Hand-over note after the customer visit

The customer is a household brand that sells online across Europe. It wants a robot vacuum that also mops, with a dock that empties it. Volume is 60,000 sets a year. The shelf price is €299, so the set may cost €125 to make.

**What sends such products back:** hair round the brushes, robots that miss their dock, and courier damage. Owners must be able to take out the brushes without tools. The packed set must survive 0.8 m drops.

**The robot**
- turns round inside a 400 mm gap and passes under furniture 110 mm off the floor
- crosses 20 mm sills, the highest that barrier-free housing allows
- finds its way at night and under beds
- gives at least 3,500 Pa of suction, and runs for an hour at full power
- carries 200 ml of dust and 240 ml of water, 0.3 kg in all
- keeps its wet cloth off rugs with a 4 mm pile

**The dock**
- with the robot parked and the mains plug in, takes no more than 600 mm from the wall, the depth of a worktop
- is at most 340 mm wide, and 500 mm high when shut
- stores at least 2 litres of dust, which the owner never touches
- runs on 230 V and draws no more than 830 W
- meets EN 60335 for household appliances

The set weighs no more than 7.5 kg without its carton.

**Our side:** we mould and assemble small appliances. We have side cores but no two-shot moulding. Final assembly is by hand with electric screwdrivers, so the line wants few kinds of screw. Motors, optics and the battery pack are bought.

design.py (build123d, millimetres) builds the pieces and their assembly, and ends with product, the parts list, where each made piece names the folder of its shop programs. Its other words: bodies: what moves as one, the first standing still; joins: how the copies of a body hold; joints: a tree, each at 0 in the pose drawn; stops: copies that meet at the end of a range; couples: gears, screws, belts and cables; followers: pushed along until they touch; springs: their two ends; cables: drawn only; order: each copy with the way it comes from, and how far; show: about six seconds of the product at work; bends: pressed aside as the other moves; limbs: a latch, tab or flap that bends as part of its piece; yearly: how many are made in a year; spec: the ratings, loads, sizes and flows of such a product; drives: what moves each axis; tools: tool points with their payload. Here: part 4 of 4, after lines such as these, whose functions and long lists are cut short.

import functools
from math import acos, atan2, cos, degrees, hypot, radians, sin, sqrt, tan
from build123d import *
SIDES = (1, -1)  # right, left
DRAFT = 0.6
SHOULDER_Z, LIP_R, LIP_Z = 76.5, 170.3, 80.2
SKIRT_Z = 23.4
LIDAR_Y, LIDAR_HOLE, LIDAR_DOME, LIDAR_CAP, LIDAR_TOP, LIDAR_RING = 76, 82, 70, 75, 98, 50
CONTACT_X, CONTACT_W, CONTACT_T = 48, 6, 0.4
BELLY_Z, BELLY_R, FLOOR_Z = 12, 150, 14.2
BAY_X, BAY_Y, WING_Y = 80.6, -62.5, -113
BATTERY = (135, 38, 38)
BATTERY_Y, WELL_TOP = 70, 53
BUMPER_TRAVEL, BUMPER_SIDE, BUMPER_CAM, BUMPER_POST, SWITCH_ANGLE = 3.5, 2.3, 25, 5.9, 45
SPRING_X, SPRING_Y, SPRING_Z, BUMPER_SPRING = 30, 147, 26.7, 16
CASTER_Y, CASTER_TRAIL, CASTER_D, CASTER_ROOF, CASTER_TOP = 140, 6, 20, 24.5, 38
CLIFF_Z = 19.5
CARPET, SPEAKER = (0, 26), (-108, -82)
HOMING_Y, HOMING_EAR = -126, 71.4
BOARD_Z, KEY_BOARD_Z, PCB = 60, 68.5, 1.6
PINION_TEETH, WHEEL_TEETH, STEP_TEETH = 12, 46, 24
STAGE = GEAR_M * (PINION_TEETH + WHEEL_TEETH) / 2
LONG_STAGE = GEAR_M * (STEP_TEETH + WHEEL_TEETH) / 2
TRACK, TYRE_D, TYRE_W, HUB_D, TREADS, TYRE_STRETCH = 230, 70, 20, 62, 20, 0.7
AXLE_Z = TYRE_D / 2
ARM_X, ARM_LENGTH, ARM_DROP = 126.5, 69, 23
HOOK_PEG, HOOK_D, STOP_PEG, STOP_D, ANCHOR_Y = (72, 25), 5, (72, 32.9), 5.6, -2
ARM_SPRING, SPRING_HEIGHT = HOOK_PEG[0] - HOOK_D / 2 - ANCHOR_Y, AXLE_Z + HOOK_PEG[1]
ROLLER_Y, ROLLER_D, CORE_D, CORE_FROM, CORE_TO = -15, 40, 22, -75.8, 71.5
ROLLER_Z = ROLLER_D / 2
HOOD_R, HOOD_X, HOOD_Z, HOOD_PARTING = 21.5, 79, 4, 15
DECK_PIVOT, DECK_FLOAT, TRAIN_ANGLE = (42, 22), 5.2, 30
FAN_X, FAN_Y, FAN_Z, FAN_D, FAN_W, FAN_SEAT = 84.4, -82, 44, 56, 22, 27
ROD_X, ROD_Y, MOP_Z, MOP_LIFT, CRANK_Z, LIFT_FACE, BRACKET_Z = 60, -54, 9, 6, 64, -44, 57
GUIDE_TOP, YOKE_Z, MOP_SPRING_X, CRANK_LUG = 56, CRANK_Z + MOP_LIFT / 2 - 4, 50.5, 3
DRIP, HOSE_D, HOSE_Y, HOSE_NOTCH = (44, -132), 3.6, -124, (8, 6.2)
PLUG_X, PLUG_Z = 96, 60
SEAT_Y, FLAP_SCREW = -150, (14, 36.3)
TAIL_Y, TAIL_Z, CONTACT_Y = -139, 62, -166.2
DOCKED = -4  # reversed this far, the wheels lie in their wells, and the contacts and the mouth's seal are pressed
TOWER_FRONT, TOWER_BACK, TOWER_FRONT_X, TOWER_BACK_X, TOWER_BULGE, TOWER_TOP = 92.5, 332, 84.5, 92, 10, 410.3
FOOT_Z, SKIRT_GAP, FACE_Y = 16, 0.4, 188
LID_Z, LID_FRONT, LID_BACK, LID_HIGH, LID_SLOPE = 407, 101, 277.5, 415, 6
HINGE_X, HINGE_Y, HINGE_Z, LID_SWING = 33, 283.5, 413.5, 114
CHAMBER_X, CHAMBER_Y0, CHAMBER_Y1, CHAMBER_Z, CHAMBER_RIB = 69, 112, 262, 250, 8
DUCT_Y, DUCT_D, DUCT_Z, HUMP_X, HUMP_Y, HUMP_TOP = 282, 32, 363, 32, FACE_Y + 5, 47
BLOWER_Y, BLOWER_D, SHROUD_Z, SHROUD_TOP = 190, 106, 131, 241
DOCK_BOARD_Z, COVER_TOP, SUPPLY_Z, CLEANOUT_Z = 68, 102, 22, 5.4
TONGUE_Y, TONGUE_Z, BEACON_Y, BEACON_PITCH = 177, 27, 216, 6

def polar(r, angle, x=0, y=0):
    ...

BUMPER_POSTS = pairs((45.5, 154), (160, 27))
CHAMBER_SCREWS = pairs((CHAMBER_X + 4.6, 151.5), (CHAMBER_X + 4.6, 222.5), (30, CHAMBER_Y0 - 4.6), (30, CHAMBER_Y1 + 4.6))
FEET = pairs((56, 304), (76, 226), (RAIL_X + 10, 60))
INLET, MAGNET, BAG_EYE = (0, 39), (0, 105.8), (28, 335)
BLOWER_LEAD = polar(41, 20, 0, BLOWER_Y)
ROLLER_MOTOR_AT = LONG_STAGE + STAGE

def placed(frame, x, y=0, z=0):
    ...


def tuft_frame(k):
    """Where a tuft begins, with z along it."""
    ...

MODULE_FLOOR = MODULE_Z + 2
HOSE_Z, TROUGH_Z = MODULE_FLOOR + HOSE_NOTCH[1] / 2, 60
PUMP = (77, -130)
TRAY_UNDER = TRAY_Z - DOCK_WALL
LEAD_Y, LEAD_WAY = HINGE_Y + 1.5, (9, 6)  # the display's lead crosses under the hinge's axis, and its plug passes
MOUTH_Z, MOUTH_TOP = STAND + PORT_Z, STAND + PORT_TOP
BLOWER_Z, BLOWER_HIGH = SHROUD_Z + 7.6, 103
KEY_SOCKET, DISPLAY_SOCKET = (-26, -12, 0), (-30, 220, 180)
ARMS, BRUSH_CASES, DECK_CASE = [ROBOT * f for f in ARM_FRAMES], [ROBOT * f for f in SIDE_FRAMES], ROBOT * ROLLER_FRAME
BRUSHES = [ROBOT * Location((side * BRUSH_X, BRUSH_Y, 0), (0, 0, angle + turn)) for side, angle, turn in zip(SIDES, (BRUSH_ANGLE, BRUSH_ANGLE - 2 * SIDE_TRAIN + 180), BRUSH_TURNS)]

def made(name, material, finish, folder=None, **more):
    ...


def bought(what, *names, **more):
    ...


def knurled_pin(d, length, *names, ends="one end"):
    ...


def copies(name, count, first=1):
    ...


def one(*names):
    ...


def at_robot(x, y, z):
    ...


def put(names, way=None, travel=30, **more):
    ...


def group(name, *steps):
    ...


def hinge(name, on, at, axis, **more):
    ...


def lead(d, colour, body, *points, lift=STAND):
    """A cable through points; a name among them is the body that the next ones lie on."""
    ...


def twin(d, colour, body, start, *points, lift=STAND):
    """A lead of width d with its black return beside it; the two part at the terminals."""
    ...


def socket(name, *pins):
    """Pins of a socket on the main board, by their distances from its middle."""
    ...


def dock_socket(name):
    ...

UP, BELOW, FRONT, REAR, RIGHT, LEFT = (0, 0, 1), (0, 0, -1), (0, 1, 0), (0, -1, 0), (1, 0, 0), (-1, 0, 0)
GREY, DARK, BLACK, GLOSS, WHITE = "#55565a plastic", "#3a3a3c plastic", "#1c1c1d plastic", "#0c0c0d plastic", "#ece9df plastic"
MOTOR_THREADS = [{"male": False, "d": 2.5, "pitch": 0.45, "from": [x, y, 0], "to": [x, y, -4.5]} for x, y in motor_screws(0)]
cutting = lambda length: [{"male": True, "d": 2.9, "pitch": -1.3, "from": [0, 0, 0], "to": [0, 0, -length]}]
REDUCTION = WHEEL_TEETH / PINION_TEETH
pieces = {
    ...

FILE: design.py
    **made("Module body", "ABS", "#626368 plastic"), **made("Module floor", "ABS", BLACK), **made("Bin lid", "PC", "clear"), **made("Fill plug", "silicone", "blue rubber"),
    **made("Bin lid seal", "rubber EPDM", "black rubber"), **made("Hose grommet", "silicone", "blue rubber"), **made("Flap bar", "stainless steel 304", "stainless steel"),
    **made("Emptying flap", "silicone", "black rubber"), **made("Latch", "PC", "#8c8d90 plastic"), **made("Charging contact", "phosphor bronze", "nickel"),
    **bought("TAPPING 2.9x9.5", "Dock board screw", "Panel screw", "Sleeve screw", "Chamber screw", "Shroud screw", "Shell screw", "Laser screw", "Board screw", "Door screw", "Housing screw", "Side case screw", "Bracket screw", "Cleanout screw", "Supply screw", "Exhaust screw", "Counterweight screw"),
    **bought("ORING 32x2", "Duct ring"),
    **bought("TAPPING 2.2x6.5", "Dock contact screw", "Display screw", "Key board screw", "Dome screw", "Lidar screw", "Wall sensor screw", "Arm cover screw", "Roller case screw", "Roller cover screw", "Flap screw", "Contact screw", "Homing screw"),
    **bought("washer-head thread-forming screw 2.9 x 6.5, head 12", "Bumper screw", material="steel", finish="zinc steel", grams=1.1, threads=cutting(6.5)),
    **bought("flange-head thread-forming screw 2.9 x 6.5", "Deck screw", material="steel", finish="zinc steel", grams=0.7, threads=cutting(6.5)),
    **bought("flange-head thread-forming screw 2.9 x 13", "Fan screw", material="steel", finish="zinc steel", grams=1, threads=cutting(13)),
    **bought("ISO7045 M2.5x5", "Wheel motor screw", "Roller motor screw", "Brush motor screw"), **bought("ISO7045 M1.6x4", "Lift motor screw"),
    **bought("ISO2338 2x18", "Gear pin"), **bought("ISO2338 2x12", "Step gear pin"), **bought("DIN6799 3.2", "Caster clip"),
    **knurled_pin(2, 20, "Caster pin"), **knurled_pin(3, 12, "Deck pivot", "Hinge pin"), **knurled_pin(3, 18, "Roller pin"), **knurled_pin(4, 28, "Arm pivot"), **knurled_pin(4, 60, "Lift rod", ends="both ends"),
    **bought("BEARING 685", "Wheel bearing outer", "Wheel bearing inner"), **bought("BEARING 683", "Roller bearing outer", "Roller bearing inner"), **bought("MAGNET 6x3", "Magnet"), **bought("FOOT 10x3", "Foot"),
    **bought("brushed DC motor 12 V 3 W, 24 x 31, with knurled shaft and magnetic encoder", "Wheel motor", material="steel", finish="zinc steel", grams=58, threads=MOTOR_THREADS),
    **bought("brushed DC motor 12 V 3 W, 24 x 31, with knurled shaft and magnetic encoder", "Wheel rotor", material="steel", finish="steel", grams=2),
    **bought("brushed DC motor 14.4 V 12 W, 28 x 38, with knurled shaft", "Roller motor", material="steel", finish="zinc steel", grams=81, threads=MOTOR_THREADS),
    **bought("brushed DC motor 14.4 V 12 W, 28 x 38, with knurled shaft", "Roller rotor", material="steel", finish="steel", grams=1),
    **bought("brushed DC motor 12 V 1.2 W, 32 x 19.5, with knurled shaft", "Brush motor", material="steel", finish="zinc steel", grams=45, threads=MOTOR_THREADS),
    **bought("brushed DC motor 12 V 1.2 W, 32 x 19.5, with knurled shaft", "Brush rotor", material="steel", finish="steel", grams=0.6),
    **bought("N20 gear motor 12 V 0.5 W, 298:1", "Lift motor", material="steel", finish="brass", grams=11, threads=[{"male": False, "d": 1.6, "pitch": 0.35, "from": [x, 0, 0], "to": [x, 0, -2.8]} for x in (4.5, -4.5)]),
    **bought("N20 gear motor 12 V 0.5 W, 298:1", "Lift shaft", material="steel", finish="steel", grams=0.6),
    **bought("brushless suction motor with fan 14.4 V 40 W, 4000 Pa, with driver and tachometer", "Fan", material="PBT-GF30", finish=BLACK, grams=115),
    **bought("brushless suction motor with fan 14.4 V 40 W, 4000 Pa, with driver and tachometer", "Fan impeller", material="PBT-GF30", finish=WHITE, grams=25),
    **bought("vacuum motor 230 V 800 W, 22 kPa, with thermal cut-out", "Blower", material="steel", finish="zinc steel", grams=1050),
    **bought("vacuum motor 230 V 800 W, 22 kPa, with thermal cut-out", "Blower rotor", material="aluminium", finish="aluminium", grams=50),
    **bought("360 degree lidar 5 V 1.5 W, class 1, with belt drive and motor", "Lidar base", material="ABS", finish=BLACK, grams=120),
    **bought("360 degree lidar 5 V 1.5 W, class 1, with belt drive and motor", "Lidar head", material="ABS", finish=DARK, grams=55),
    **bought("crossed line laser sensor with camera 5 V 0.6 W, class 1", "Line laser unit", material="ABS", finish=BLACK, grams=30),
    **bought("infrared cliff sensor 3.3 V", "Cliff sensor", material="PC", finish=GLOSS, grams=3),
    **bought("infrared wall and beacon sensor 3.3 V", "Wall sensor", material="PC", finish=GLOSS, grams=4),
    **bought("infrared homing receiver 3.3 V, two eyes, 38 kHz", "Homing receiver", material="PC", finish=GLOSS, grams=4),
    **bought("ultrasonic carpet sensor 5 V", "Carpet sensor", material="aluminium", finish="aluminium", grams=5),
    **bought("reflective optical sensor 5 V", "Bag sensor", material="PC", finish=GLOSS, grams=1),
    **bought("speaker 28 mm 8 ohm 1 W", "Speaker", material="steel", finish=BLACK, grams=9),
    **bought("lever detector microswitch 30 V 0.1 A, trips at 0.6 mm", "Bumper switch", "Drop switch", material="PBT-GF30", finish=BLACK, grams=1),
    **bought("lever detector microswitch 30 V 0.1 A, trips at 0.6 mm", "Bumper switch lever", "Drop switch lever", material="stainless spring steel 301", finish="stainless steel", grams=0.1, flexible=True),
    **bought("lithium-ion battery pack 14.4 V 5200 mAh, 4S2P 18650, with protection board and thermistor", "Battery", material="PVC", finish="blue plastic", grams=400),
    **bought("diaphragm water pump 5 V 0.5 W with check valves", "Pump", material="ABS", finish=WHITE, grams=18),
    **bought("pleated HEPA filter, 260 cm2 of medium, with mesh prefilter", "HEPA filter", material="paper", finish="white", grams=16),
    **bought("paper dust bag 2.5 L with card collar and self-closing flap", "Dust bag", material="paper", finish="white", grams=28),
    **bought("spring-pin connector 4-pole 24 V 2 A, pad half", "Module plug", material="PBT-GF30", finish=BLACK, grams=2),
    **bought("spring-pin connector 4-pole 24 V 2 A, pin half", "Module socket", material="PBT-GF30", finish=BLACK, grams=2),
    **bought("power supply module 230 V to 24 V 1.2 A with fuse", "Power supply", material="PBT-GF30 V0", finish=BLACK, grams=110),
    **bought("snap-in mains inlet IEC C18 250 V 10 A", "Mains inlet", material="PA6 V0", finish=BLACK, grams=6),
    **bought("sintered bronze bush 7 x 10 x 4", "Brush bush", material="bronze", finish="bronze", grams=1.1),
    **bought("rubber grommet 3 x 6.4", "Fan grommet", material="rubber", finish="black rubber", grams=0.3),
    **bought("nylon bristle strip, 3 mm back", "Bristle strip", material="PA6", finish=BLACK, grams=3),
    **bought("nylon bristle bundle, 0.2 mm filaments", "Bristle tuft", "Hanging tuft", material="PA6", finish=BLACK, grams=0.3, flexible=True),
}

bodies = {
    "dock": [],
    "lid": one("Lid", "Lid lens", "Lid seal", "Display board") + copies("Display screw", 2) + ["Magnet-2"],
    "dock fan": one("Blower rotor"),
    "bag": one("Dust bag"),
    "robot": one("Chassis", "Upper shell", "Top plate", "Key strip", "Keypad", "Key board", "Lidar dome", "Lidar cap", "Lidar disc", "Lidar base", "Line laser unit", "Carpet sensor", "Speaker", "Main board", "Battery",
                 "Battery door", "Counterweight", "Right wheel housing", "Left wheel housing", "Fan", "Fan seal", "Exhaust duct", "Exhaust screw", "Silencer", "Lift bracket", "Lift motor", "Module socket", "Homing receiver") + copies("Gear pin", 4, 5)
    + [name for piece, count in {"Shell screw": 8, "Key board screw": 2, "Dome screw": 3, "Lidar screw": 4, "Laser screw": 2, "Wall sensor": 2, "Wall sensor screw": 2, "Cliff sensor": 4, "Board screw": 4, "Door screw": 4, "Counterweight screw": 2,
                                 "Bumper screw": 4, "Bumper spring": 2, "Bumper switch": 2, "Bumper switch lever": 2, "Housing screw": 6, "Drop switch": 2, "Drop switch lever": 2, "Arm pivot": 2, "Arm spring": 2, "Deck screw": 2,
                                 "Brush bush": 2, "Side gear case": 2, "Side case screw": 4, "Brush motor": 2, "Brush motor screw": 4, "Fan grommet": 3, "Fan screw": 3, "Bracket screw": 2, "Lift motor screw": 2, "Mop spring": 2, "Homing screw": 2}.items() for name in copies(piece, count)],
    "bumper": one("Bumper", "Window band", "Right pane", "Left pane", "Bumper strip"),
    "lidar": one("Lidar head"),
    "fan": one("Fan impeller"),
    "caster": one("Caster fork", "Caster stem", "Caster clip", "Caster pin"),
    "caster roller": one("Caster roller"),
    "deck": one("Roller deck", "Roller guard", "Throat boot", "Roller gear case", "Roller gear cover", "Roller motor", "Step gear pin", "Roller bearing outer", "Bearing block")
    + copies("Deck pivot", 2) + copies("Roller case screw", 2) + copies("Roller cover screw", 3) + copies("Roller motor screw", 2),
    "roller": one("Roller gear", "Roller drive cap", "Roller core", "Roller idle cap", "Roller pin", "Roller bearing inner") + copies("Roller blade", 3) + copies("Bristle strip", 3),
    "roller step gear": one("Step gear"),
    "roller rotor": ["Roller rotor-1", "Pinion-5"],
    "mop lift": one("Lift shaft", "Lift crank"),
    "mop": one("Lift yoke", "Mop plate", "Mop cloth") + copies("Lift rod", 2),
    "module": one("Module body", "Module floor", "Bin lid", "HEPA filter", "Fill plug", "Pump", "Emptying flap", "Flap bar", "Bin lid seal", "Latch", "Module plug", "Throat seat")
    + copies("Hose grommet", 2) + copies("Flap screw", 2) + copies("Charging contact", 2) + copies("Contact screw", 2),
}

OUT = 300  # how far it leaves the dock to turn round

joints = [
    {"name": "travel", "type": "turn-slide", "on": "dock", "moves": "robot", "at": at_robot(0, 0, 0), "axis": list(REAR), "about": list(UP), "range": {"slide": [DOCKED, 350], "turn": [0, 180]}, "after": {"travel.turn": 180, "travel.slide": OUT}, "loose": True},
    hinge("lid", "dock", (0, HINGE_Y, HINGE_Z), LEFT, range=[0, LID_SWING], holds_by="hand"),  # two magnets hold it shut; open, it leans back on its stop
    {"name": "bag", "type": "slide", "on": "dock", "moves": "bag", "at": [0, CHAMBER_Y1 - 4, DUCT_Z], "axis": [0, *polar(1, 90 - DRAFT)], "range": [0, 160], "comes_out": True, "after": {"lid": LID_SWING}, "holds_by": "hand"},
    hinge("dock fan", "dock", (0, BLOWER_Y, BLOWER_Z + 60), UP),
    # The bumper gives backward and swings; its eyes also let it shift 2.5 to either side
    {"name": "bumper", "type": "turn-slide", "on": "robot", "moves": "bumper", "at": at_robot(0, BUMPER_POSTS[0][1], 22), "axis": list(REAR), "about": list(UP),
     "range": {"slide": [0, BUMPER_TRAVEL], "turn": [-0.45, 0.45]}, "after": {"bumper.slide": BUMPER_TRAVEL / 2}},
    hinge("lidar", "robot", at_robot(0, LIDAR_Y, 72), UP),
    hinge("fan", "robot", at_robot(FAN_X + FAN_W, FAN_Y, FAN_Z), RIGHT),
    hinge("caster", "robot", at_robot(0, CASTER_Y, 30), UP),
    hinge("caster roller", "caster", at_robot(0, CASTER_Y - CASTER_TRAIL, CASTER_D / 2), RIGHT),
    hinge("deck", "robot", at_robot(0, *DECK_PIVOT), LEFT, range=[0, DECK_FLOAT], holds_by="load"),
    hinge("roller", "deck", at_robot(0, ROLLER_Y, ROLLER_Z), RIGHT),
    hinge("roller step gear", "deck", placed(DECK_CASE, LONG_STAGE, 0, 5), RIGHT),
    hinge("roller rotor", "deck", placed(DECK_CASE, ROLLER_MOTOR_AT), RIGHT),
    hinge("mop lift", "robot", at_robot(0, LIFT_FACE, CRANK_Z), FRONT, range=[0, 180]),
    {"name": "mop", "type": "slide", "on": "robot", "moves": "mop", "at": at_robot(0, ROD_Y, 35), "axis": list(BELOW), "range": [0, MOP_LIFT]},
    {"name": "module", "type": "slide", "on": "robot", "moves": "module", "at": at_robot(0, -90, 40), "axis": list(REAR), "range": [0, 130], "comes_out": True, "after": {"latch": 4.5}, "holds_by": ["Latch-1", "Upper shell-1"]},
]
couples = [
    {"follows": "roller step gear", "drive": "roller", "ratio": -WHEEL_TEETH / STEP_TEETH, "between": ["Step gear-1", "Roller gear-1"]},
    {"follows": "roller rotor", "drive": "roller step gear", "ratio": -REDUCTION, "between": ["Pinion-5", "Step gear-1"]},
]
drives = [
    {"joint": "roller", "by": one("Roller motor", "Roller rotor"), "rated": 0.07, "peak": 0.35, "speed": 7200},
    {"joint": "lidar", "by": one("Lidar base", "Lidar head"), "rated": 0.004, "peak": 0.02, "speed": 2000},
    {"joint": "fan", "by": one("Fan", "Fan impeller"), "rated": 0.015, "peak": 0.03, "speed": 120000},
    {"joint": "mop lift", "by": one("Lift motor", "Lift shaft"), "rated": 0.06, "peak": 0.3, "speed": 300},
    {"joint": "dock fan", "by": one("Blower", "Blower rotor"), "rated": 0.2, "peak": 0.5, "speed": 180000},
]
stops = [
    {"joint": "lid", "at": 0, "between": one("Lid", "Sleeve")}, {"joint": "lid", "at": LID_SWING, "between": one("Lid", "Sleeve")}, {"joint": "bag", "at": 0, "between": one("Dust bag", "Blower filter")},
    {"joint": "bumper.slide", "at": 0, "between": one("Bumper strip", "Chassis")}, {"joint": "bumper.slide", "at": BUMPER_TRAVEL, "between": one("Bumper strip", "Chassis")},
    {"joint": "mop lift", "at": 0, "between": one("Lift crank", "Lift bracket")}, {"joint": "mop lift", "at": 180, "between": one("Lift crank", "Lift bracket")},
    {"joint": "deck", "at": 0, "between": one("Roller deck", "Chassis")}, {"joint": "deck", "at": DECK_FLOAT, "between": one("Roller guard", "Chassis")},
    {"joint": "module", "at": 0, "between": one("Module plug", "Module socket")},
]

joins = [[f"{a}-1", f"{b}-1", how] for a, b, how in [
    ("Ribbed band", "Sleeve", "glue"), ("Mouth seal", "Recess panel", "press"), ("Mouth gasket", "Dock base", "glue"), ("Cleanout gasket", "Cleanout cover", "glue"), ("Duct ring", "Dock base", "press"),
    ("Mains inlet", "Sleeve", "snap"), ("Duct elbow", "Bag chamber", "glue"), ("Duct", "Duct elbow", "glue"), ("Bag sensor", "Bag chamber", "glue"),
    ("Exhaust filter", "Blower shroud", "press"), ("Bag gasket", "Bag chamber", "glue"), ("Throat seat", "Module body", "weld"),
    ("Blower mount", "Blower shroud", "press"), ("Blower", "Blower mount", "press"), ("Blower seal", "Bag chamber", "glue"), ("Blower filter", "Bag chamber", "press"), ("Lid lens", "Lid", "glue"), ("Lid seal", "Lid", "glue"), ("Magnet", "Sleeve", "glue"),
    ("Top plate", "Upper shell", "glue"), ("Key strip", "Upper shell", "glue"), ("Lidar cap", "Lidar dome", "weld"), ("Lidar disc", "Lidar cap", "glue"), ("Carpet sensor", "Chassis", "glue"), ("Speaker", "Chassis", "glue"),
    ("Window band", "Bumper", "glue"), ("Right pane", "Bumper", "glue"), ("Left pane", "Bumper", "glue"), ("Bumper strip", "Bumper", "weld"), ("Caster stem", "Caster fork", "press"), ("Caster pin", "Caster fork", "press"),
    ("Roller guard", "Roller deck", "snap"), ("Throat boot", "Roller deck", "press"), ("Deck pivot", "Roller deck", "press"), ("Step gear pin", "Roller gear case", "press"), ("Roller drive cap", "Roller core", "press"),
    ("Roller idle cap", "Roller core", "press"), ("Roller pin", "Roller idle cap", "press"), ("Roller bearing inner", "Roller pin", "press"), ("Roller bearing outer", "Bearing block", "press"), ("Fan seal", "Fan", "glue"), ("Silencer", "Upper shell", "glue"),
    ("Lift crank", "Lift shaft", "press"), ("Module floor", "Module body", "weld"), ("Bin lid seal", "Bin lid", "glue"), ("Bin lid seal", "Module body", "press"), ("Fill plug", "Module body", "press"), ("Pump", "Module floor", "glue"),
    ("Latch", "Module body", "glue"), ("Module plug", "Module body", "glue"), ("Module socket", "Chassis", "glue"),
    ("Mop cloth", "Mop plate", "glue"),
]]
joins += [["Magnet-2", "Lid-1", "glue"], ["Deck pivot-2", "Roller gear case-1", "press"], ["Pinion-5", "Roller rotor-1", "press"]]
joins += [[name, "Fan-1", "press"] for name in copies("Fan grommet", 3)]
joins += [[name, "Bag chamber-1", "glue"] for name in copies("Bag rail", 2)]
joins += [[name, "Dock base-1", "glue"] for name in copies("Foot", len(FEET))] + [[name, "Sleeve-1", "press"] for name in copies("Hinge pin", 2)]
joins += [[name, "Chassis-1", "glue"] for name in copies("Cliff sensor", 4) + copies("Bumper switch", 2)]
joins += [[name, "Chassis-1", "press"] for name in copies("Brush bush", 2)] + [[name, "Module body-1", "press"] for name in copies("Hose grommet", 2)]
joins += [[rod, name, "press"] for rod in copies("Lift rod", 2) for name in one("Lift yoke", "Mop plate")]
joins += [[name, "Roller core-1", "glue"] for name in copies("Roller blade", 3) + copies("Bristle strip", 3)]
bends = [one("Throat boot", "Throat seat"), one("Fan seal", "Module body"), one("Bag gasket", "Dust bag")]
bends += [one("Mouth seal", name) for name in ("Bumper strip", "Bumper", "Window band", "Module body", "Module floor")]
bends += [[name, "Dock base-1"] for name in copies("Roller blade", 3)]
springs, wheel_groups, side_groups = [], [], []


def gear_train(name, on, frame, axis, output, k, rotor):
    """Two cluster gears and a pinion between an output gear and its motor; k counts the trains."""
    first, second, pinion = f"Cluster gear-{2 * k - 1}", f"Cluster gear-{2 * k}", f"Pinion-{k}"
    bodies.update({f"{name} gear 2": [second], f"{name} gear 1": [first], f"{name} rotor": [rotor, pinion]})
    joins.append([pinion, rotor, "press"])
    chain = [(name, output), (f"{name} gear 2", second), (f"{name} gear 1", first), (f"{name} rotor", pinion)]
    joints.extend(hinge(joint, on, placed(frame, n * STAGE, 0, 6), axis) for n, (joint, _) in enumerate(chain))
    couples.extend({"follows": b, "drive": a, "ratio": -REDUCTION, "between": [small, large]} for (a, large), (b, small) in zip(chain, chain[1:]))
    return first, second, pinion


for k, (side, word) in enumerate(zip(SIDES, ("right", "left")), 1):
    own = lambda *names: [f"{name}-{k}" for name in names]
    some = lambda name, count, skip=0: copies(name, count, skip + count * (k - 1) + 1)
    arm, wheel, brush, case, housing, out, inward = f"{word} arm", f"{word} wheel", f"{word} brush", f"{word.title()} arm-1", f"{word.title()} wheel housing-1", (side, 0, 0), (-side, 0, 0)
    tufts = own("Hanging tuft") + some("Bristle tuft", 2)
    bodies[arm] = [case] + own("Arm cover", "Wheel motor", "Wheel bearing outer") + some("Arm cover screw", 3) + some("Wheel motor screw", 2) + some("Gear pin", 2)
    bodies[wheel] = own("Wheel", "Tyre", "Axle", "Axle gear", "Wheel bearing inner")
    bodies[brush] = own("Brush gear", "Side brush") + tufts
    joints.append(hinge(arm, "robot", placed(ARMS[k - 1], ARM_LENGTH, 0, 8), RIGHT, range=[0, ARM_DROP], holds_by="load"))
    stops += [{"joint": arm, "at": angle, "between": [case, housing]} for angle in (0, ARM_DROP)]
    drives.append({"joint": wheel, "by": own("Wheel motor", "Wheel rotor"), "rated": 0.25, "peak": 0.8, "speed": 480})
    drives.append({"joint": brush, "by": own("Brush motor", "Brush rotor"), "rated": 0.05, "peak": 0.25, "speed": 900})
    springs.append({"copy": f"Arm spring-{k}", "from": ["robot", at_robot(side * 135.25, ANCHOR_Y, SPRING_HEIGHT)], "to": [arm, at_robot(side * 135.25, ANCHOR_Y + ARM_SPRING, SPRING_HEIGHT)]})
    springs.append({"copy": f"Bumper spring-{k}", "from": ["robot", at_robot(side * SPRING_X, SPRING_Y, SPRING_Z)], "to": ["bumper", at_robot(side * SPRING_X, SPRING_Y + BUMPER_SPRING, SPRING_Z)]})
    springs.append({"copy": f"Mop spring-{k}", "from": ["robot", at_robot(side * MOP_SPRING_X, ROD_Y, FLOOR_Z)], "to": ["mop", at_robot(side * MOP_SPRING_X, ROD_Y, YOKE_Z)]})
    bends += [own("Bumper switch lever") + ["Bumper strip-1"], own("Drop switch lever") + [case], own("Dock contact spring") + [f"Charging contact-{3 - k}"], own("Dock contact spring") + one("Module body")]
    bends += [[tuft, other] for tuft in tufts for other in one("Dock base", "Recess panel", "Cleanout cover", "Roller guard")]
    joins += [own(a, b) + ["press"] for a, b in (("Tyre", "Wheel"), ("Axle", "Wheel"), ("Axle gear", "Axle"), ("Wheel bearing inner", "Axle"))]
    joins += [[name, case, "press"] for name in own("Wheel bearing outer") + some("Gear pin", 2)] + [[f"Arm pivot-{k}", housing, "press"], [f"Drop switch-{k}", housing, "glue"]]
    joins += [[name, f"Side gear case-{k}", "press"] for name in some("Gear pin", 2, 4)]
    joins.append(own("Side brush", "Brush gear") + ["snap"])
    joins += [[name, f"Side brush-{k}", "press"] for name in tufts]  # each tuft is folded over a wire staple in its hole

    first, second, pinion = gear_train(wheel, arm, ARMS[k - 1], RIGHT, f"Axle gear-{k}", k, f"Wheel rotor-{k}")
    wheel_groups += [
        group(f"{wheel} set", put(own("Wheel")), put(own("Tyre"), out), put(own("Axle"), inward, 50)),
        group(f"{arm} set", put(case), put(own("Wheel motor", "Wheel rotor"), inward), put(some("Wheel motor screw", 2), out), put(pinion, out), put(some("Gear pin", 2), out),
              put(own("Wheel bearing outer", "Wheel bearing inner"), inward), put(f"@{wheel} set", inward, 60), put(first, out), put(second, out), put(own("Axle gear"), out), put(own("Arm cover"), out), put(some("Arm cover screw", 3), out)),
        group(f"{wheel} module", put(housing), put(own("Drop switch", "Drop switch lever"), BELOW, 70), put(own("Arm spring"), BELOW, 70), put(f"@{arm} set", BELOW, 80), put(own("Arm pivot"), out, 40)),
    ]
    first, second, pinion = gear_train(brush, "robot", BRUSH_CASES[k - 1], UP, f"Brush gear-{k}", k + 2, f"Brush rotor-{k}")
    tufting = [put(name, [a - b for a, b in zip(placed(BRUSHES[k - 1] * tuft_frame(n), 0, 0, 1), placed(BRUSHES[k - 1] * tuft_frame(n), 0))], 20) for n, name in enumerate(tufts)]
    side_groups += [
        group(f"{brush} drive", put(own("Side gear case")), put(own("Brush motor", "Brush rotor"), UP), put(some("Brush motor screw", 2), BELOW), put(pinion, BELOW), put(some("Gear pin", 2, 4), BELOW), put(first, BELOW), put(second, BELOW), put(own("Brush gear"), BELOW)),
        group(f"{brush} set", put(own("Side brush")), *tufting),
    ]

order = [
    group("cleanout", put("Cleanout cover-1"), put("Cleanout gasket-1", UP)),
    put("Dock base-1"), put("@cleanout", BELOW), put(copies("Cleanout screw", 4), BELOW), put(copies("Foot", len(FEET)), BELOW), put("Mouth gasket-1", REAR), put("Duct ring-1", UP),
    put("Power supply-1", UP, 60), put(copies("Supply screw", 2), UP, 60), put("Dock board-1", UP),
    group("panel", put("Recess panel-1"), put("Mouth seal-1", REAR), put(copies("Dock contact spring", 2), REAR), put(copies("Dock contact screw", 2), REAR)),
    put("@panel", path=[[0, -3, 0], [0, 0, 80]]), put(copies("Panel screw", 2), REAR),
    group("blower", put("Blower shroud-1"), put("Blower mount-1", UP, 120), put("Exhaust filter-1", UP, 120), put(one("Blower", "Blower rotor"), UP, 120)),
    group("chamber", put("Bag chamber-1"), put(copies("Bag rail", 2) + one("Bag gasket"), path=[[0, -6, 0], [0, 0, 90]]), put("Blower seal-1", BELOW), put("@blower", BELOW), put(copies("Shroud screw", 4), BELOW, 130),
          put(one("Duct elbow", "Bag sensor"), FRONT), put("Duct-1", BELOW), put("Blower filter-1", UP, 170)),
    group("lid", put("Lid-1"), put("Display board-1", UP), put(copies("Display screw", 2), UP), put(["Lid seal-1", "Magnet-2"], BELOW)),
    # The display's lead is threaded up through the chimney and plugged in before the lens goes on.
    group("tower", put("Sleeve-1"), put("Magnet-1", UP), put("@chamber", BELOW, 400), put(copies("Chamber screw", len(CHAMBER_SCREWS)), UP), put("Ribbed band-1", BELOW, 150), put("Mains inlet-1", FRONT),
          put("Dust bag-1", (0, *polar(1, 90 - DRAFT)), 170), put("@lid", UP), put("Hinge pin-1", RIGHT, 70), put("Hinge pin-2", LEFT, 70), put("Lid lens-1", UP)),
    # The tower's leads are long enough to be plugged in, and covered, while it is held beside the base.
    put("Board cover-1", path=[[0, 0, 26], [0, 110, 0]]), put(copies("Dock board screw", 4), UP, 40), put("@tower", UP, 140), put(copies("Sleeve screw", 2), FRONT),
    *wheel_groups, *side_groups,
    group("caster", put("Caster fork-1"), put("Caster stem-1", BELOW, 40), put("Caster roller-1", BELOW), put("Caster pin-1", RIGHT)),
    group("bearing block", put("Bearing block-1"), put(one("Roller bearing outer", "Roller bearing inner"), LEFT)),
    group("roller", put("Roller core-1"), put(copies("Roller blade", 3) + copies("Bristle strip", 3), RIGHT, 160), put("Roller drive cap-1", LEFT), put("Roller idle cap-1", RIGHT), put("Roller pin-1", RIGHT), put("@bearing block", RIGHT)),
    group("roller drive", put("Roller gear case-1"), put(one("Roller motor", "Roller rotor"), RIGHT), put(copies("Roller motor screw", 2), LEFT), put(["Pinion-5", "Step gear pin-1", "Deck pivot-2"], LEFT), put("Step gear-1", LEFT), put("Roller gear-1", LEFT),
          put("Roller gear cover-1", LEFT), put(copies("Roller cover screw", 3), LEFT)),
    group("deck", put("Roller deck-1"), put("@roller drive", LEFT, 60), put(copies("Roller case screw", 2), LEFT), put("Deck pivot-1", RIGHT), put("Throat boot-1", REAR)),
    group("lift", put("Lift bracket-1"), put(one("Lift motor", "Lift shaft"), FRONT, 40), put(copies("Lift motor screw", 2), REAR), put("Lift crank-1", REAR), put("Lift yoke-1", REAR)),
    group("mop", put("Mop plate-1"), put(copies("Lift rod", 2), UP), put("Mop cloth-1", BELOW)),
    group("fan", put(one("Fan", "Fan impeller")), put("Fan seal-1", LEFT), put(copies("Fan grommet", 3), BELOW)),
    group("bumper", put("Bumper-1"), put("Window band-1", REAR), put("Right pane-1", LEFT), put("Left pane-1", RIGHT), put("Bumper strip-1", BELOW)),
    group("shell", put("Upper shell-1"), put("Lidar dome-1", BELOW, 40), put(copies("Dome screw", 3), BELOW), put("Lidar cap-1", UP), put("Lidar disc-1", UP), put("Keypad-1", BELOW), put("Key board-1", BELOW), put(copies("Key board screw", 2), BELOW),
          put(copies("Wall sensor", 2), BELOW), put(copies("Wall sensor screw", 2), BELOW), put("Homing receiver-1", BELOW), put(copies("Homing screw", 2), BELOW), put("Silencer-1", BELOW), put("Key strip-1", UP), put("Top plate-1", UP)),
    group("module floor", put("Module floor-1"), put("Pump-1", UP)),
    group("bin lid", put("Bin lid-1"), put("Bin lid seal-1", BELOW)),
    group("module", put("Module body-1"), put(one("Module plug", "Throat seat"), FRONT), put(copies("Hose grommet", 2), BELOW), put("@module floor", BELOW), put("Emptying flap-1", REAR), put("Flap bar-1", REAR), put(copies("Flap screw", 2), REAR),
          put(copies("Charging contact", 2), REAR, 40), put(copies("Contact screw", 2), UP), put("Latch-1", UP), put("HEPA filter-1", UP, 60), put("@bin lid", UP), put("Fill plug-1", UP)),
    group("robot", put("Chassis-1"), put(copies("Cliff sensor", 4) + one("Carpet sensor", "Speaker"), UP, 60), put(copies("Bumper switch", 2) + copies("Bumper switch lever", 2), UP),
          put("@caster", BELOW, 50), put("Caster clip-1", LEFT, 12), put("Counterweight-1", UP, 50), put(copies("Counterweight screw", 2), UP, 50),
          put(copies("Brush bush", 2), UP, 60), put("@right brush drive", UP, 60), put("@left brush drive", UP, 60), put(copies("Side case screw", 4), BELOW),
          put("@deck", UP, 80), put(copies("Deck screw", 2), UP, 60), put("@right wheel module", UP, 90), put("@left wheel module", UP, 90), put(copies("Housing screw", 6), BELOW),
          put("@fan", UP, 80), put(copies("Fan screw", 3), UP, 60), put("Exhaust duct-1", UP, 50), put("Exhaust screw-1", UP, 50), put("Module socket-1", UP),
          put(copies("Mop spring", 2), UP, 60), put("@lift", UP), put(copies("Bracket screw", 2), UP), put("@mop", BELOW, 70),
          put("@bumper", UP, 80), put(copies("Bumper screw", 2), UP, 70), *(put(name, path=[[0, 0, 15], [-3 * side, 0, 0], [0, 0, 55]]) for name, side in zip(copies("Bumper screw", 2, 3), SIDES)),
          put(copies("Bumper spring", 2), UP, 70), put("Line laser unit-1", UP, 50), put(copies("Laser screw", 2), UP, 50),
          put("Main board-1", UP), put(copies("Board screw", 4), UP), put(one("Lidar base", "Lidar head"), UP, 50), put(copies("Lidar screw", 4), UP), put("@shell", UP, 80), put(copies("Shell screw", 8), BELOW, 70),
          put("Battery-1", BELOW, 60), put("Battery door-1", BELOW), put(copies("Door screw", 4), BELOW), put("@roller", path=[[5, 0, 0], [0, 0, -50]]), put("Roller guard-1", BELOW),
          put("@right brush set", BELOW), put("@left brush set", BELOW), put("@module", REAR, 130)),
    put("@robot", REAR, 400),
]

# Rails. Dock: mains 230 V 4 A from the inlet through the dock board's fuse to the blower's 16 A relay and the supply; 24 V 1.2 A from the supply to the contacts, once the robot's load is sensed on them; 5 V 0.2 A from the dock board.
# Robot: 14.4 V 5 A from the pack through a 7 A fuse and two 5 A MOSFETs side by side, which the middle key or the dock turns on and the controller holds; 5 V 2 A and 3.3 V 0.8 A from the main board's regulators.
# The 24 V of the contacts feeds a MAX1873 charger, 1 A and 16.8 V. Plus is the robot's right contact, which meets the dock's left spring when it has reversed in.
# Wheels and mop lift: a DRV8871 bridge each, limited to 1.5 A and 0.15 A, which also brakes; the lift runs onto its stops; the wheels' encoders and the drop switches share their plugs, on 3.3 V.
# Roller (3 A stalled) and side brushes (0.5 A): a 5 A MOSFET each, with a shunt that finds a jam. Pump (5 V, 0.1 A): a MOSFET. Fan: 2.8 A on its own driver, with PWM and tachometer wires.
# Lidar and line lasers: 5 V and serial lines to the Linux module. Carpet sensor: 5 V. Cliff and wall sensors, homing receiver, bumper switches and keys: 3.3 V inputs. Speaker: PAM8302 amplifier.
# The leads to the upper shell, the pack and the tower have loops, so that they are plugged in with these parts held aside.
RED, PALE, BLUE, BROWN, HOSE = "red plastic", "grey plastic", "blue plastic", "brown plastic", "clear"
cables = [
    *twin(3.4, RED, "robot", [(x, y, BOARD_Z - 6) for x, y, _ in socket("battery", -5, 5)], (42, 28, 42), (46, 29, 27), (38, 33, 19), (30, 37, 27), (33, 41, 42), (42, 43, 45), (45, 46, 37), (44, BATTERY_Y - BATTERY[1] / 2, 30)),
    *twin(2.2, RED, "robot", socket("fan", -3.75, -1.25), (90, -37, 66), (101, -45.5, 62), (114, -49, 57), (118, -59, 52), (116, -68, 49.4)),
    *twin(2, RED, "robot", socket("module", -4, -2), (68, -41, 70), (78, -51, 71), (81.5, -64, 71.5), (81.5, -98, 71.5), (88, -105, 69), (PLUG_X, -105, 64), (PLUG_X, WING_Y + 5.8, PLUG_Z)),
    *twin(1.4, BLUE, "robot", socket("module", 2, 4), (70, -39, 72), (79, -49, 73), (81.5, -64, 73.6), (81.5, -98, 73.6), (88, -108, 72), (PLUG_X + 4, -104, 67), (PLUG_X + 4, WING_Y + 5.8, PLUG_Z)),
    *twin(2, RED, "robot", socket("roller", -1.25, 1.25), (-58, -42, 67), (-55, -47, 60), (-52, -41, 53), (-42, -12, 53), (-32, 6, 52), (-33, 16, 47), "deck", (-41, 18.3, 45)),
    *twin(1.6, BLUE, "robot", socket("lift", -1.25, 1.25), (16, -25, 67.5), (5.5, -21.5, 66)),
    *twin(1.4, PALE, "robot", socket("keys", -1.9, 1.9), (-36, -27, 71), (-62, -22, 72), (-72, -6, 72), (-68, 12, 72), (-54, 14, 72), (-48, -2, 71.5), (-45, -18, 69), (-33, -23, 67), (KEY_SOCKET[0], KEY_SOCKET[1] - 3, KEY_BOARD_Z - 2)),
    *twin(1.4, PALE, "robot", socket("homing", -2.25, 2.25), (-52, -40, 71), (-74, -46, 71), (-81.5, -62, 71.5), (-84, -90, 71.5), (-110, -98, 66), (-124, -74, 60), (-104, -62, 62), (-90, -84, 66), (-84, -108, 71.5), (-84, -121, 71.5),
          (-78, HOMING_Y, 72), (-44, HOMING_Y + 5, 72), (-27, HOMING_Y + 4, 73)),
    *twin(1.6, PALE, "robot", socket("lidar", -3, 3), (-33, 39, 66), (-23.8, 47.7, 60.5)),
    *twin(1.6, PALE, "robot", socket("lasers", -3, 3), (-72, 45, 67), (-76, 90, 63), (-80, 118, 59), (-75, 130, 55), (-67, 135.6, 53)),
    *twin(1.4, PALE, "robot", socket("carpet", -1.5, 1.5), (70, 37, 66), (72, 40, 57), (66, 26, 54), (56, 14, 52), (22, 14, 50), (4, 22, 36), (*CARPET, FLOOR_Z + 9)),
    *twin(1.4, BLUE, "robot", socket("speaker", -0.6, 0.6), (-92, -44, 66), (-100, -60, 44), (-107, -77, 28), (*SPEAKER, FLOOR_Z + 7)),
    *twin(1.4, RED, "module", (PLUG_X - 3, WING_Y - 6.2, PLUG_Z), (92, -128, 52), (88, -130, 38), (86, PUMP[1], MODULE_FLOOR + 12)),
    lead(1.2, RED, "module", (PLUG_X - 6, WING_Y - 6.2, PLUG_Z), (78, -126, 55), (50, -128, 50), (39, -136, 51), (37.7, TAIL_Y, 59), (40.5, TAIL_Y, 63), (CONTACT_X - 3, TAIL_Y, TAIL_Z + 0.8)),
    lead(1.2, BLUE, "module", (PLUG_X - 6, WING_Y - 6.2, PLUG_Z - 2), (78, -124, 53), (50, -126, 48), (38, -135, 49), (36.3, TAIL_Y, 59), (31, TAIL_Y, 63), (3 - CONTACT_X, TAIL_Y, TAIL_Z + 0.8)),
    lead(HOSE_D, HOSE, "module", (56, PUMP[1] + 3, 25.5), (47, HOSE_Y - 0.5, 21.5), *((x, HOSE_Y, HOSE_Z) for x in (38, 29, -29, -34)), (-46, HOSE_Y, 18.6)),
    lead(HOSE_D, HOSE, "module", (56, PUMP[1] - 3, 25.5), (48, -132.5, 26), (*DRIP, MODULE_FLOOR + 5)),
]
for side, word in zip(SIDES, ("right", "left")):
    own = lambda *points: [point if isinstance(point, str) else (side * point[0], *point[1:]) for point in points]
    behind = lambda z: [(93, -32, z + 3), (102, -44.5, z), (144, -44.5, z), (155, -36, z - 2)]
    cables += [
        *twin(2, RED, "robot", socket(f"{word} wheel", -5, -3), *own((76, 36, 67), (77, 46, 62), (86, 49.5, 60), (92.5, 51, 53.5), f"{word} arm", (93, 52, 45.5))),
        *twin(1.2, PALE, "robot", socket(f"{word} wheel", 3, 5), *own((73, 37, 68), (75, 50, 63), (86, 54, 61), (104, 50, 63), (118, 46, 67), (123, 49, 68))),
        *twin(1.4, RED, "robot", socket(f"{word} brush", -1, 1), *own((62, 50, 68), (65, 70, 63), (62, 96, 61), (59, 108, 56.6))),
        *twin(1.4, PALE, "robot", socket(f"{word} front cliff", -2, 2), *own((44, 37, 69), (66, 53, 65), (72, 76, 60), (81, 104, 54), (81, 128, 42), (72, 140, 37), (67, 144, CLIFF_Z + 11))),
        *twin(1.4, PALE, "robot", socket(f"{word} cliff", -2, 2), *own((90, -20, 64), *behind(46)[:3], (155, -38, 41), (158, -32, CLIFF_Z + 11))),
        *twin(1.2, BLUE, "robot", socket(f"{word} bumper", -0.75, 0.75), *own((91, -12, 65), *behind(50), (158, -12, 42), (157.5, 3.5, SKIRT_Z + 6))),
        *twin(1.4, PALE, "robot", socket(f"{word} wall", -2, 2), *own((93, -4, 66), *behind(54), (156, 0, 54), (155.5, 20, 55))),
        lead(1.2, RED if side < 0 else "black plastic", "dock", dock_socket("contacts"), (-30 + 3 * side, 204, 86), *([(-12, 217, 90), (12, 217, 90)] if side > 0 else []), (side * 43, 203, 83), (side * CONTACT_X, 196, 73), (side * CONTACT_X, 194, 60),
             (side * CONTACT_X, 196, TONGUE_Z), *((side * CONTACT_X, y, TONGUE_Z - 6) for y in (192, 189, TONGUE_Y + 3, TONGUE_Y + 1)), (side * CONTACT_X, TONGUE_Y - 1, TONGUE_Z - 3.6), lift=0),
    ]
cables += [
    lead(3.6, BROWN, "dock", (7, 315.6, INLET[1]), (20, 308, 46), (44, 304, 70), (54, 304, 150), (60, 290, 176), (66, 278, 150), (62, 278, 100), (55, 262, 87), (54, 251, 88), dock_socket("mains"), lift=0),
    lead(3, BROWN, "dock", dock_socket("supply mains"), (44, 234, 93), (0, 244, 94), (-26, 246, 96), (-35, 256, 96), (-35.5, 268, 86), (-37, 274, 68), (-48, 275, 56), (-50, 275, SUPPLY_Z + 24), lift=0),
    lead(3.6, BROWN, "dock", dock_socket("blower"), (48, 214, 92), (43, 232, 95), (43, 259, 88), (38, 282, 100), (32, 296, 150), (38, 280, 172), (44, 264, 146), (44, 252, 114), (41, 220, 112), (*BLOWER_LEAD, SHROUD_Z - 6), (*BLOWER_LEAD, SHROUD_Z + 9),
         (36.4, 203.3, BLOWER_Z + 12.9), lift=0),
    *twin(2.2, RED, "dock", (-56, 263, SUPPLY_Z + 24), (-57, 264, 66), (-57, 256, 85), (-57, 243, 88), (-62, 236, 86), dock_socket("supply"), lift=0),
    *twin(1.6, PALE, "dock", dock_socket("bag"), (-33, 252, 83), (-44, 256, 87), (-47, 272, 87), (-46, 294, 84), (-40, 308, 110), (-30, 310, 220), (-20, 312, 240), (-10, 312, 220), (-6, 312, 150), (8, 312, 132), (20, 308, 160), (28, 286, 250), (30, 281, 320), (28, 276, 333),
          (BAG_EYE[0], CHAMBER_Y1 + 7.4, BAG_EYE[1]), lift=0),
    *twin(1.6, PALE, "dock", dock_socket("display"), (-50, 256, 83), (-53, 274, 82), (-54, 294, 82), (-58, 304, 110), (-62, 298, 230), (-60, 284, 250), (-56, 274, 230), (-52, 272, 150), (-42, 276, 128), (-34, 284, 150), (-32, 290, 350), (-18, 288, 388),
          (0, LEAD_Y, TRAY_UNDER - 4), (0, LEAD_Y, TOWER_TOP + 1), "lid", (0, LID_BACK - 1, LID_Z + 4.5), (0, 268, LID_Z + 8), (14, 252, LID_Z + 12), (-6, 240, LID_Z + 13), (-28, 234, LID_Z + 12), (*DISPLAY_SOCKET[:2], LID_Z + 12), lift=0),
]

ROLL, SPIN = degrees(OUT / AXLE_Z), 180 * TRACK / TYRE_D


def cleaning(turns):
    return {"lidar": 720 * turns, "fan": 1080 * turns, "roller": -720 * turns, "right brush": 360 * turns, "left brush": -360 * turns}


product = {
    "name": "Robot vacuum and mop with self-emptying dock",
    "yearly": 60000,
    "pieces": pieces,
    "bodies": bodies,
    "joins": joins,
    "joints": joints,
    "stops": stops,
    "couples": couples,
    "followers": [{"joint": "mop", "between": one("Lift yoke", "Lift crank"), "toward": 1}],
    "limbs": [
        {"name": "latch", "of": "Latch-1", "box": [[-32, -165.5, 68.5], [32, -130, 81]], "at": at_robot(0, -165.5, LIP_Z - 1.5), "axis": list(LEFT), "range": [0, 4.5]},
        {"name": "flap", "of": "Emptying flap-1", "box": [[-25, 20, -1], [25, 33, 2.5]], "at": at_robot(0, SEAT_Y - 1.5, 33), "axis": list(LEFT), "range": [0, 55]},
    ],
    "springs": springs,
    "bends": bends,
    "drives": drives,
    "tools": [{"on": "Module body-1", "at": at_robot(-40, -112, 40), "payload_kg": 0.3}],  # 240 ml of water and a full bin
    "cables": cables,
    "order": order,
    "show": [
        {"move": {"travel.slide": OUT, "right arm": 2.5, "left arm": 2.5, "right wheel": ROLL, "left wheel": ROLL, "caster roller": ROLL * TYRE_D / CASTER_D, "lidar": 720}, "seconds": 1.5},
        {"move": {"right arm": 0, "left arm": 0, "mop lift": 180, "caster": 90, "lidar": 1080}, "seconds": 0.6},
        {"move": {"travel.turn": 180, "right wheel": ROLL - SPIN, "left wheel": ROLL + SPIN, **cleaning(3)}, "seconds": 2.4},
        {"move": {"mop lift": 0, "caster": 180, "lidar": 2520}, "seconds": 0.6},
        {"move": {"travel.slide": DOCKED, "right wheel": 2 * ROLL - SPIN, "left wheel": 2 * ROLL + SPIN, "lidar": 3240}, "seconds": 1.5},
        {"move": {"dock fan": 1440, "flap": 55}, "seconds": 0.6},
        {"move": {"flap": 0, "lid": 100}, "seconds": 0.8},
    ],
    "spec": {
        "size": [None, 508, 434],
        "grams": 6700,
        "volts": 230,
        "watts": 830,
        "flows": [
            {"of": "air", "in": at_robot(0, ROLLER_Y - HOOD_R - 3, 32), "out": at_robot(0, -90, 35), "bore": 13},  # from the roller into the bin
            {"of": "air", "in": [0, FACE_Y, (MOUTH_Z + MOUTH_TOP) / 2], "out": [0, BLOWER_Y, DUCT_Z], "bore": 19},  # from the dock's mouth into the bag
        ],
    },
}
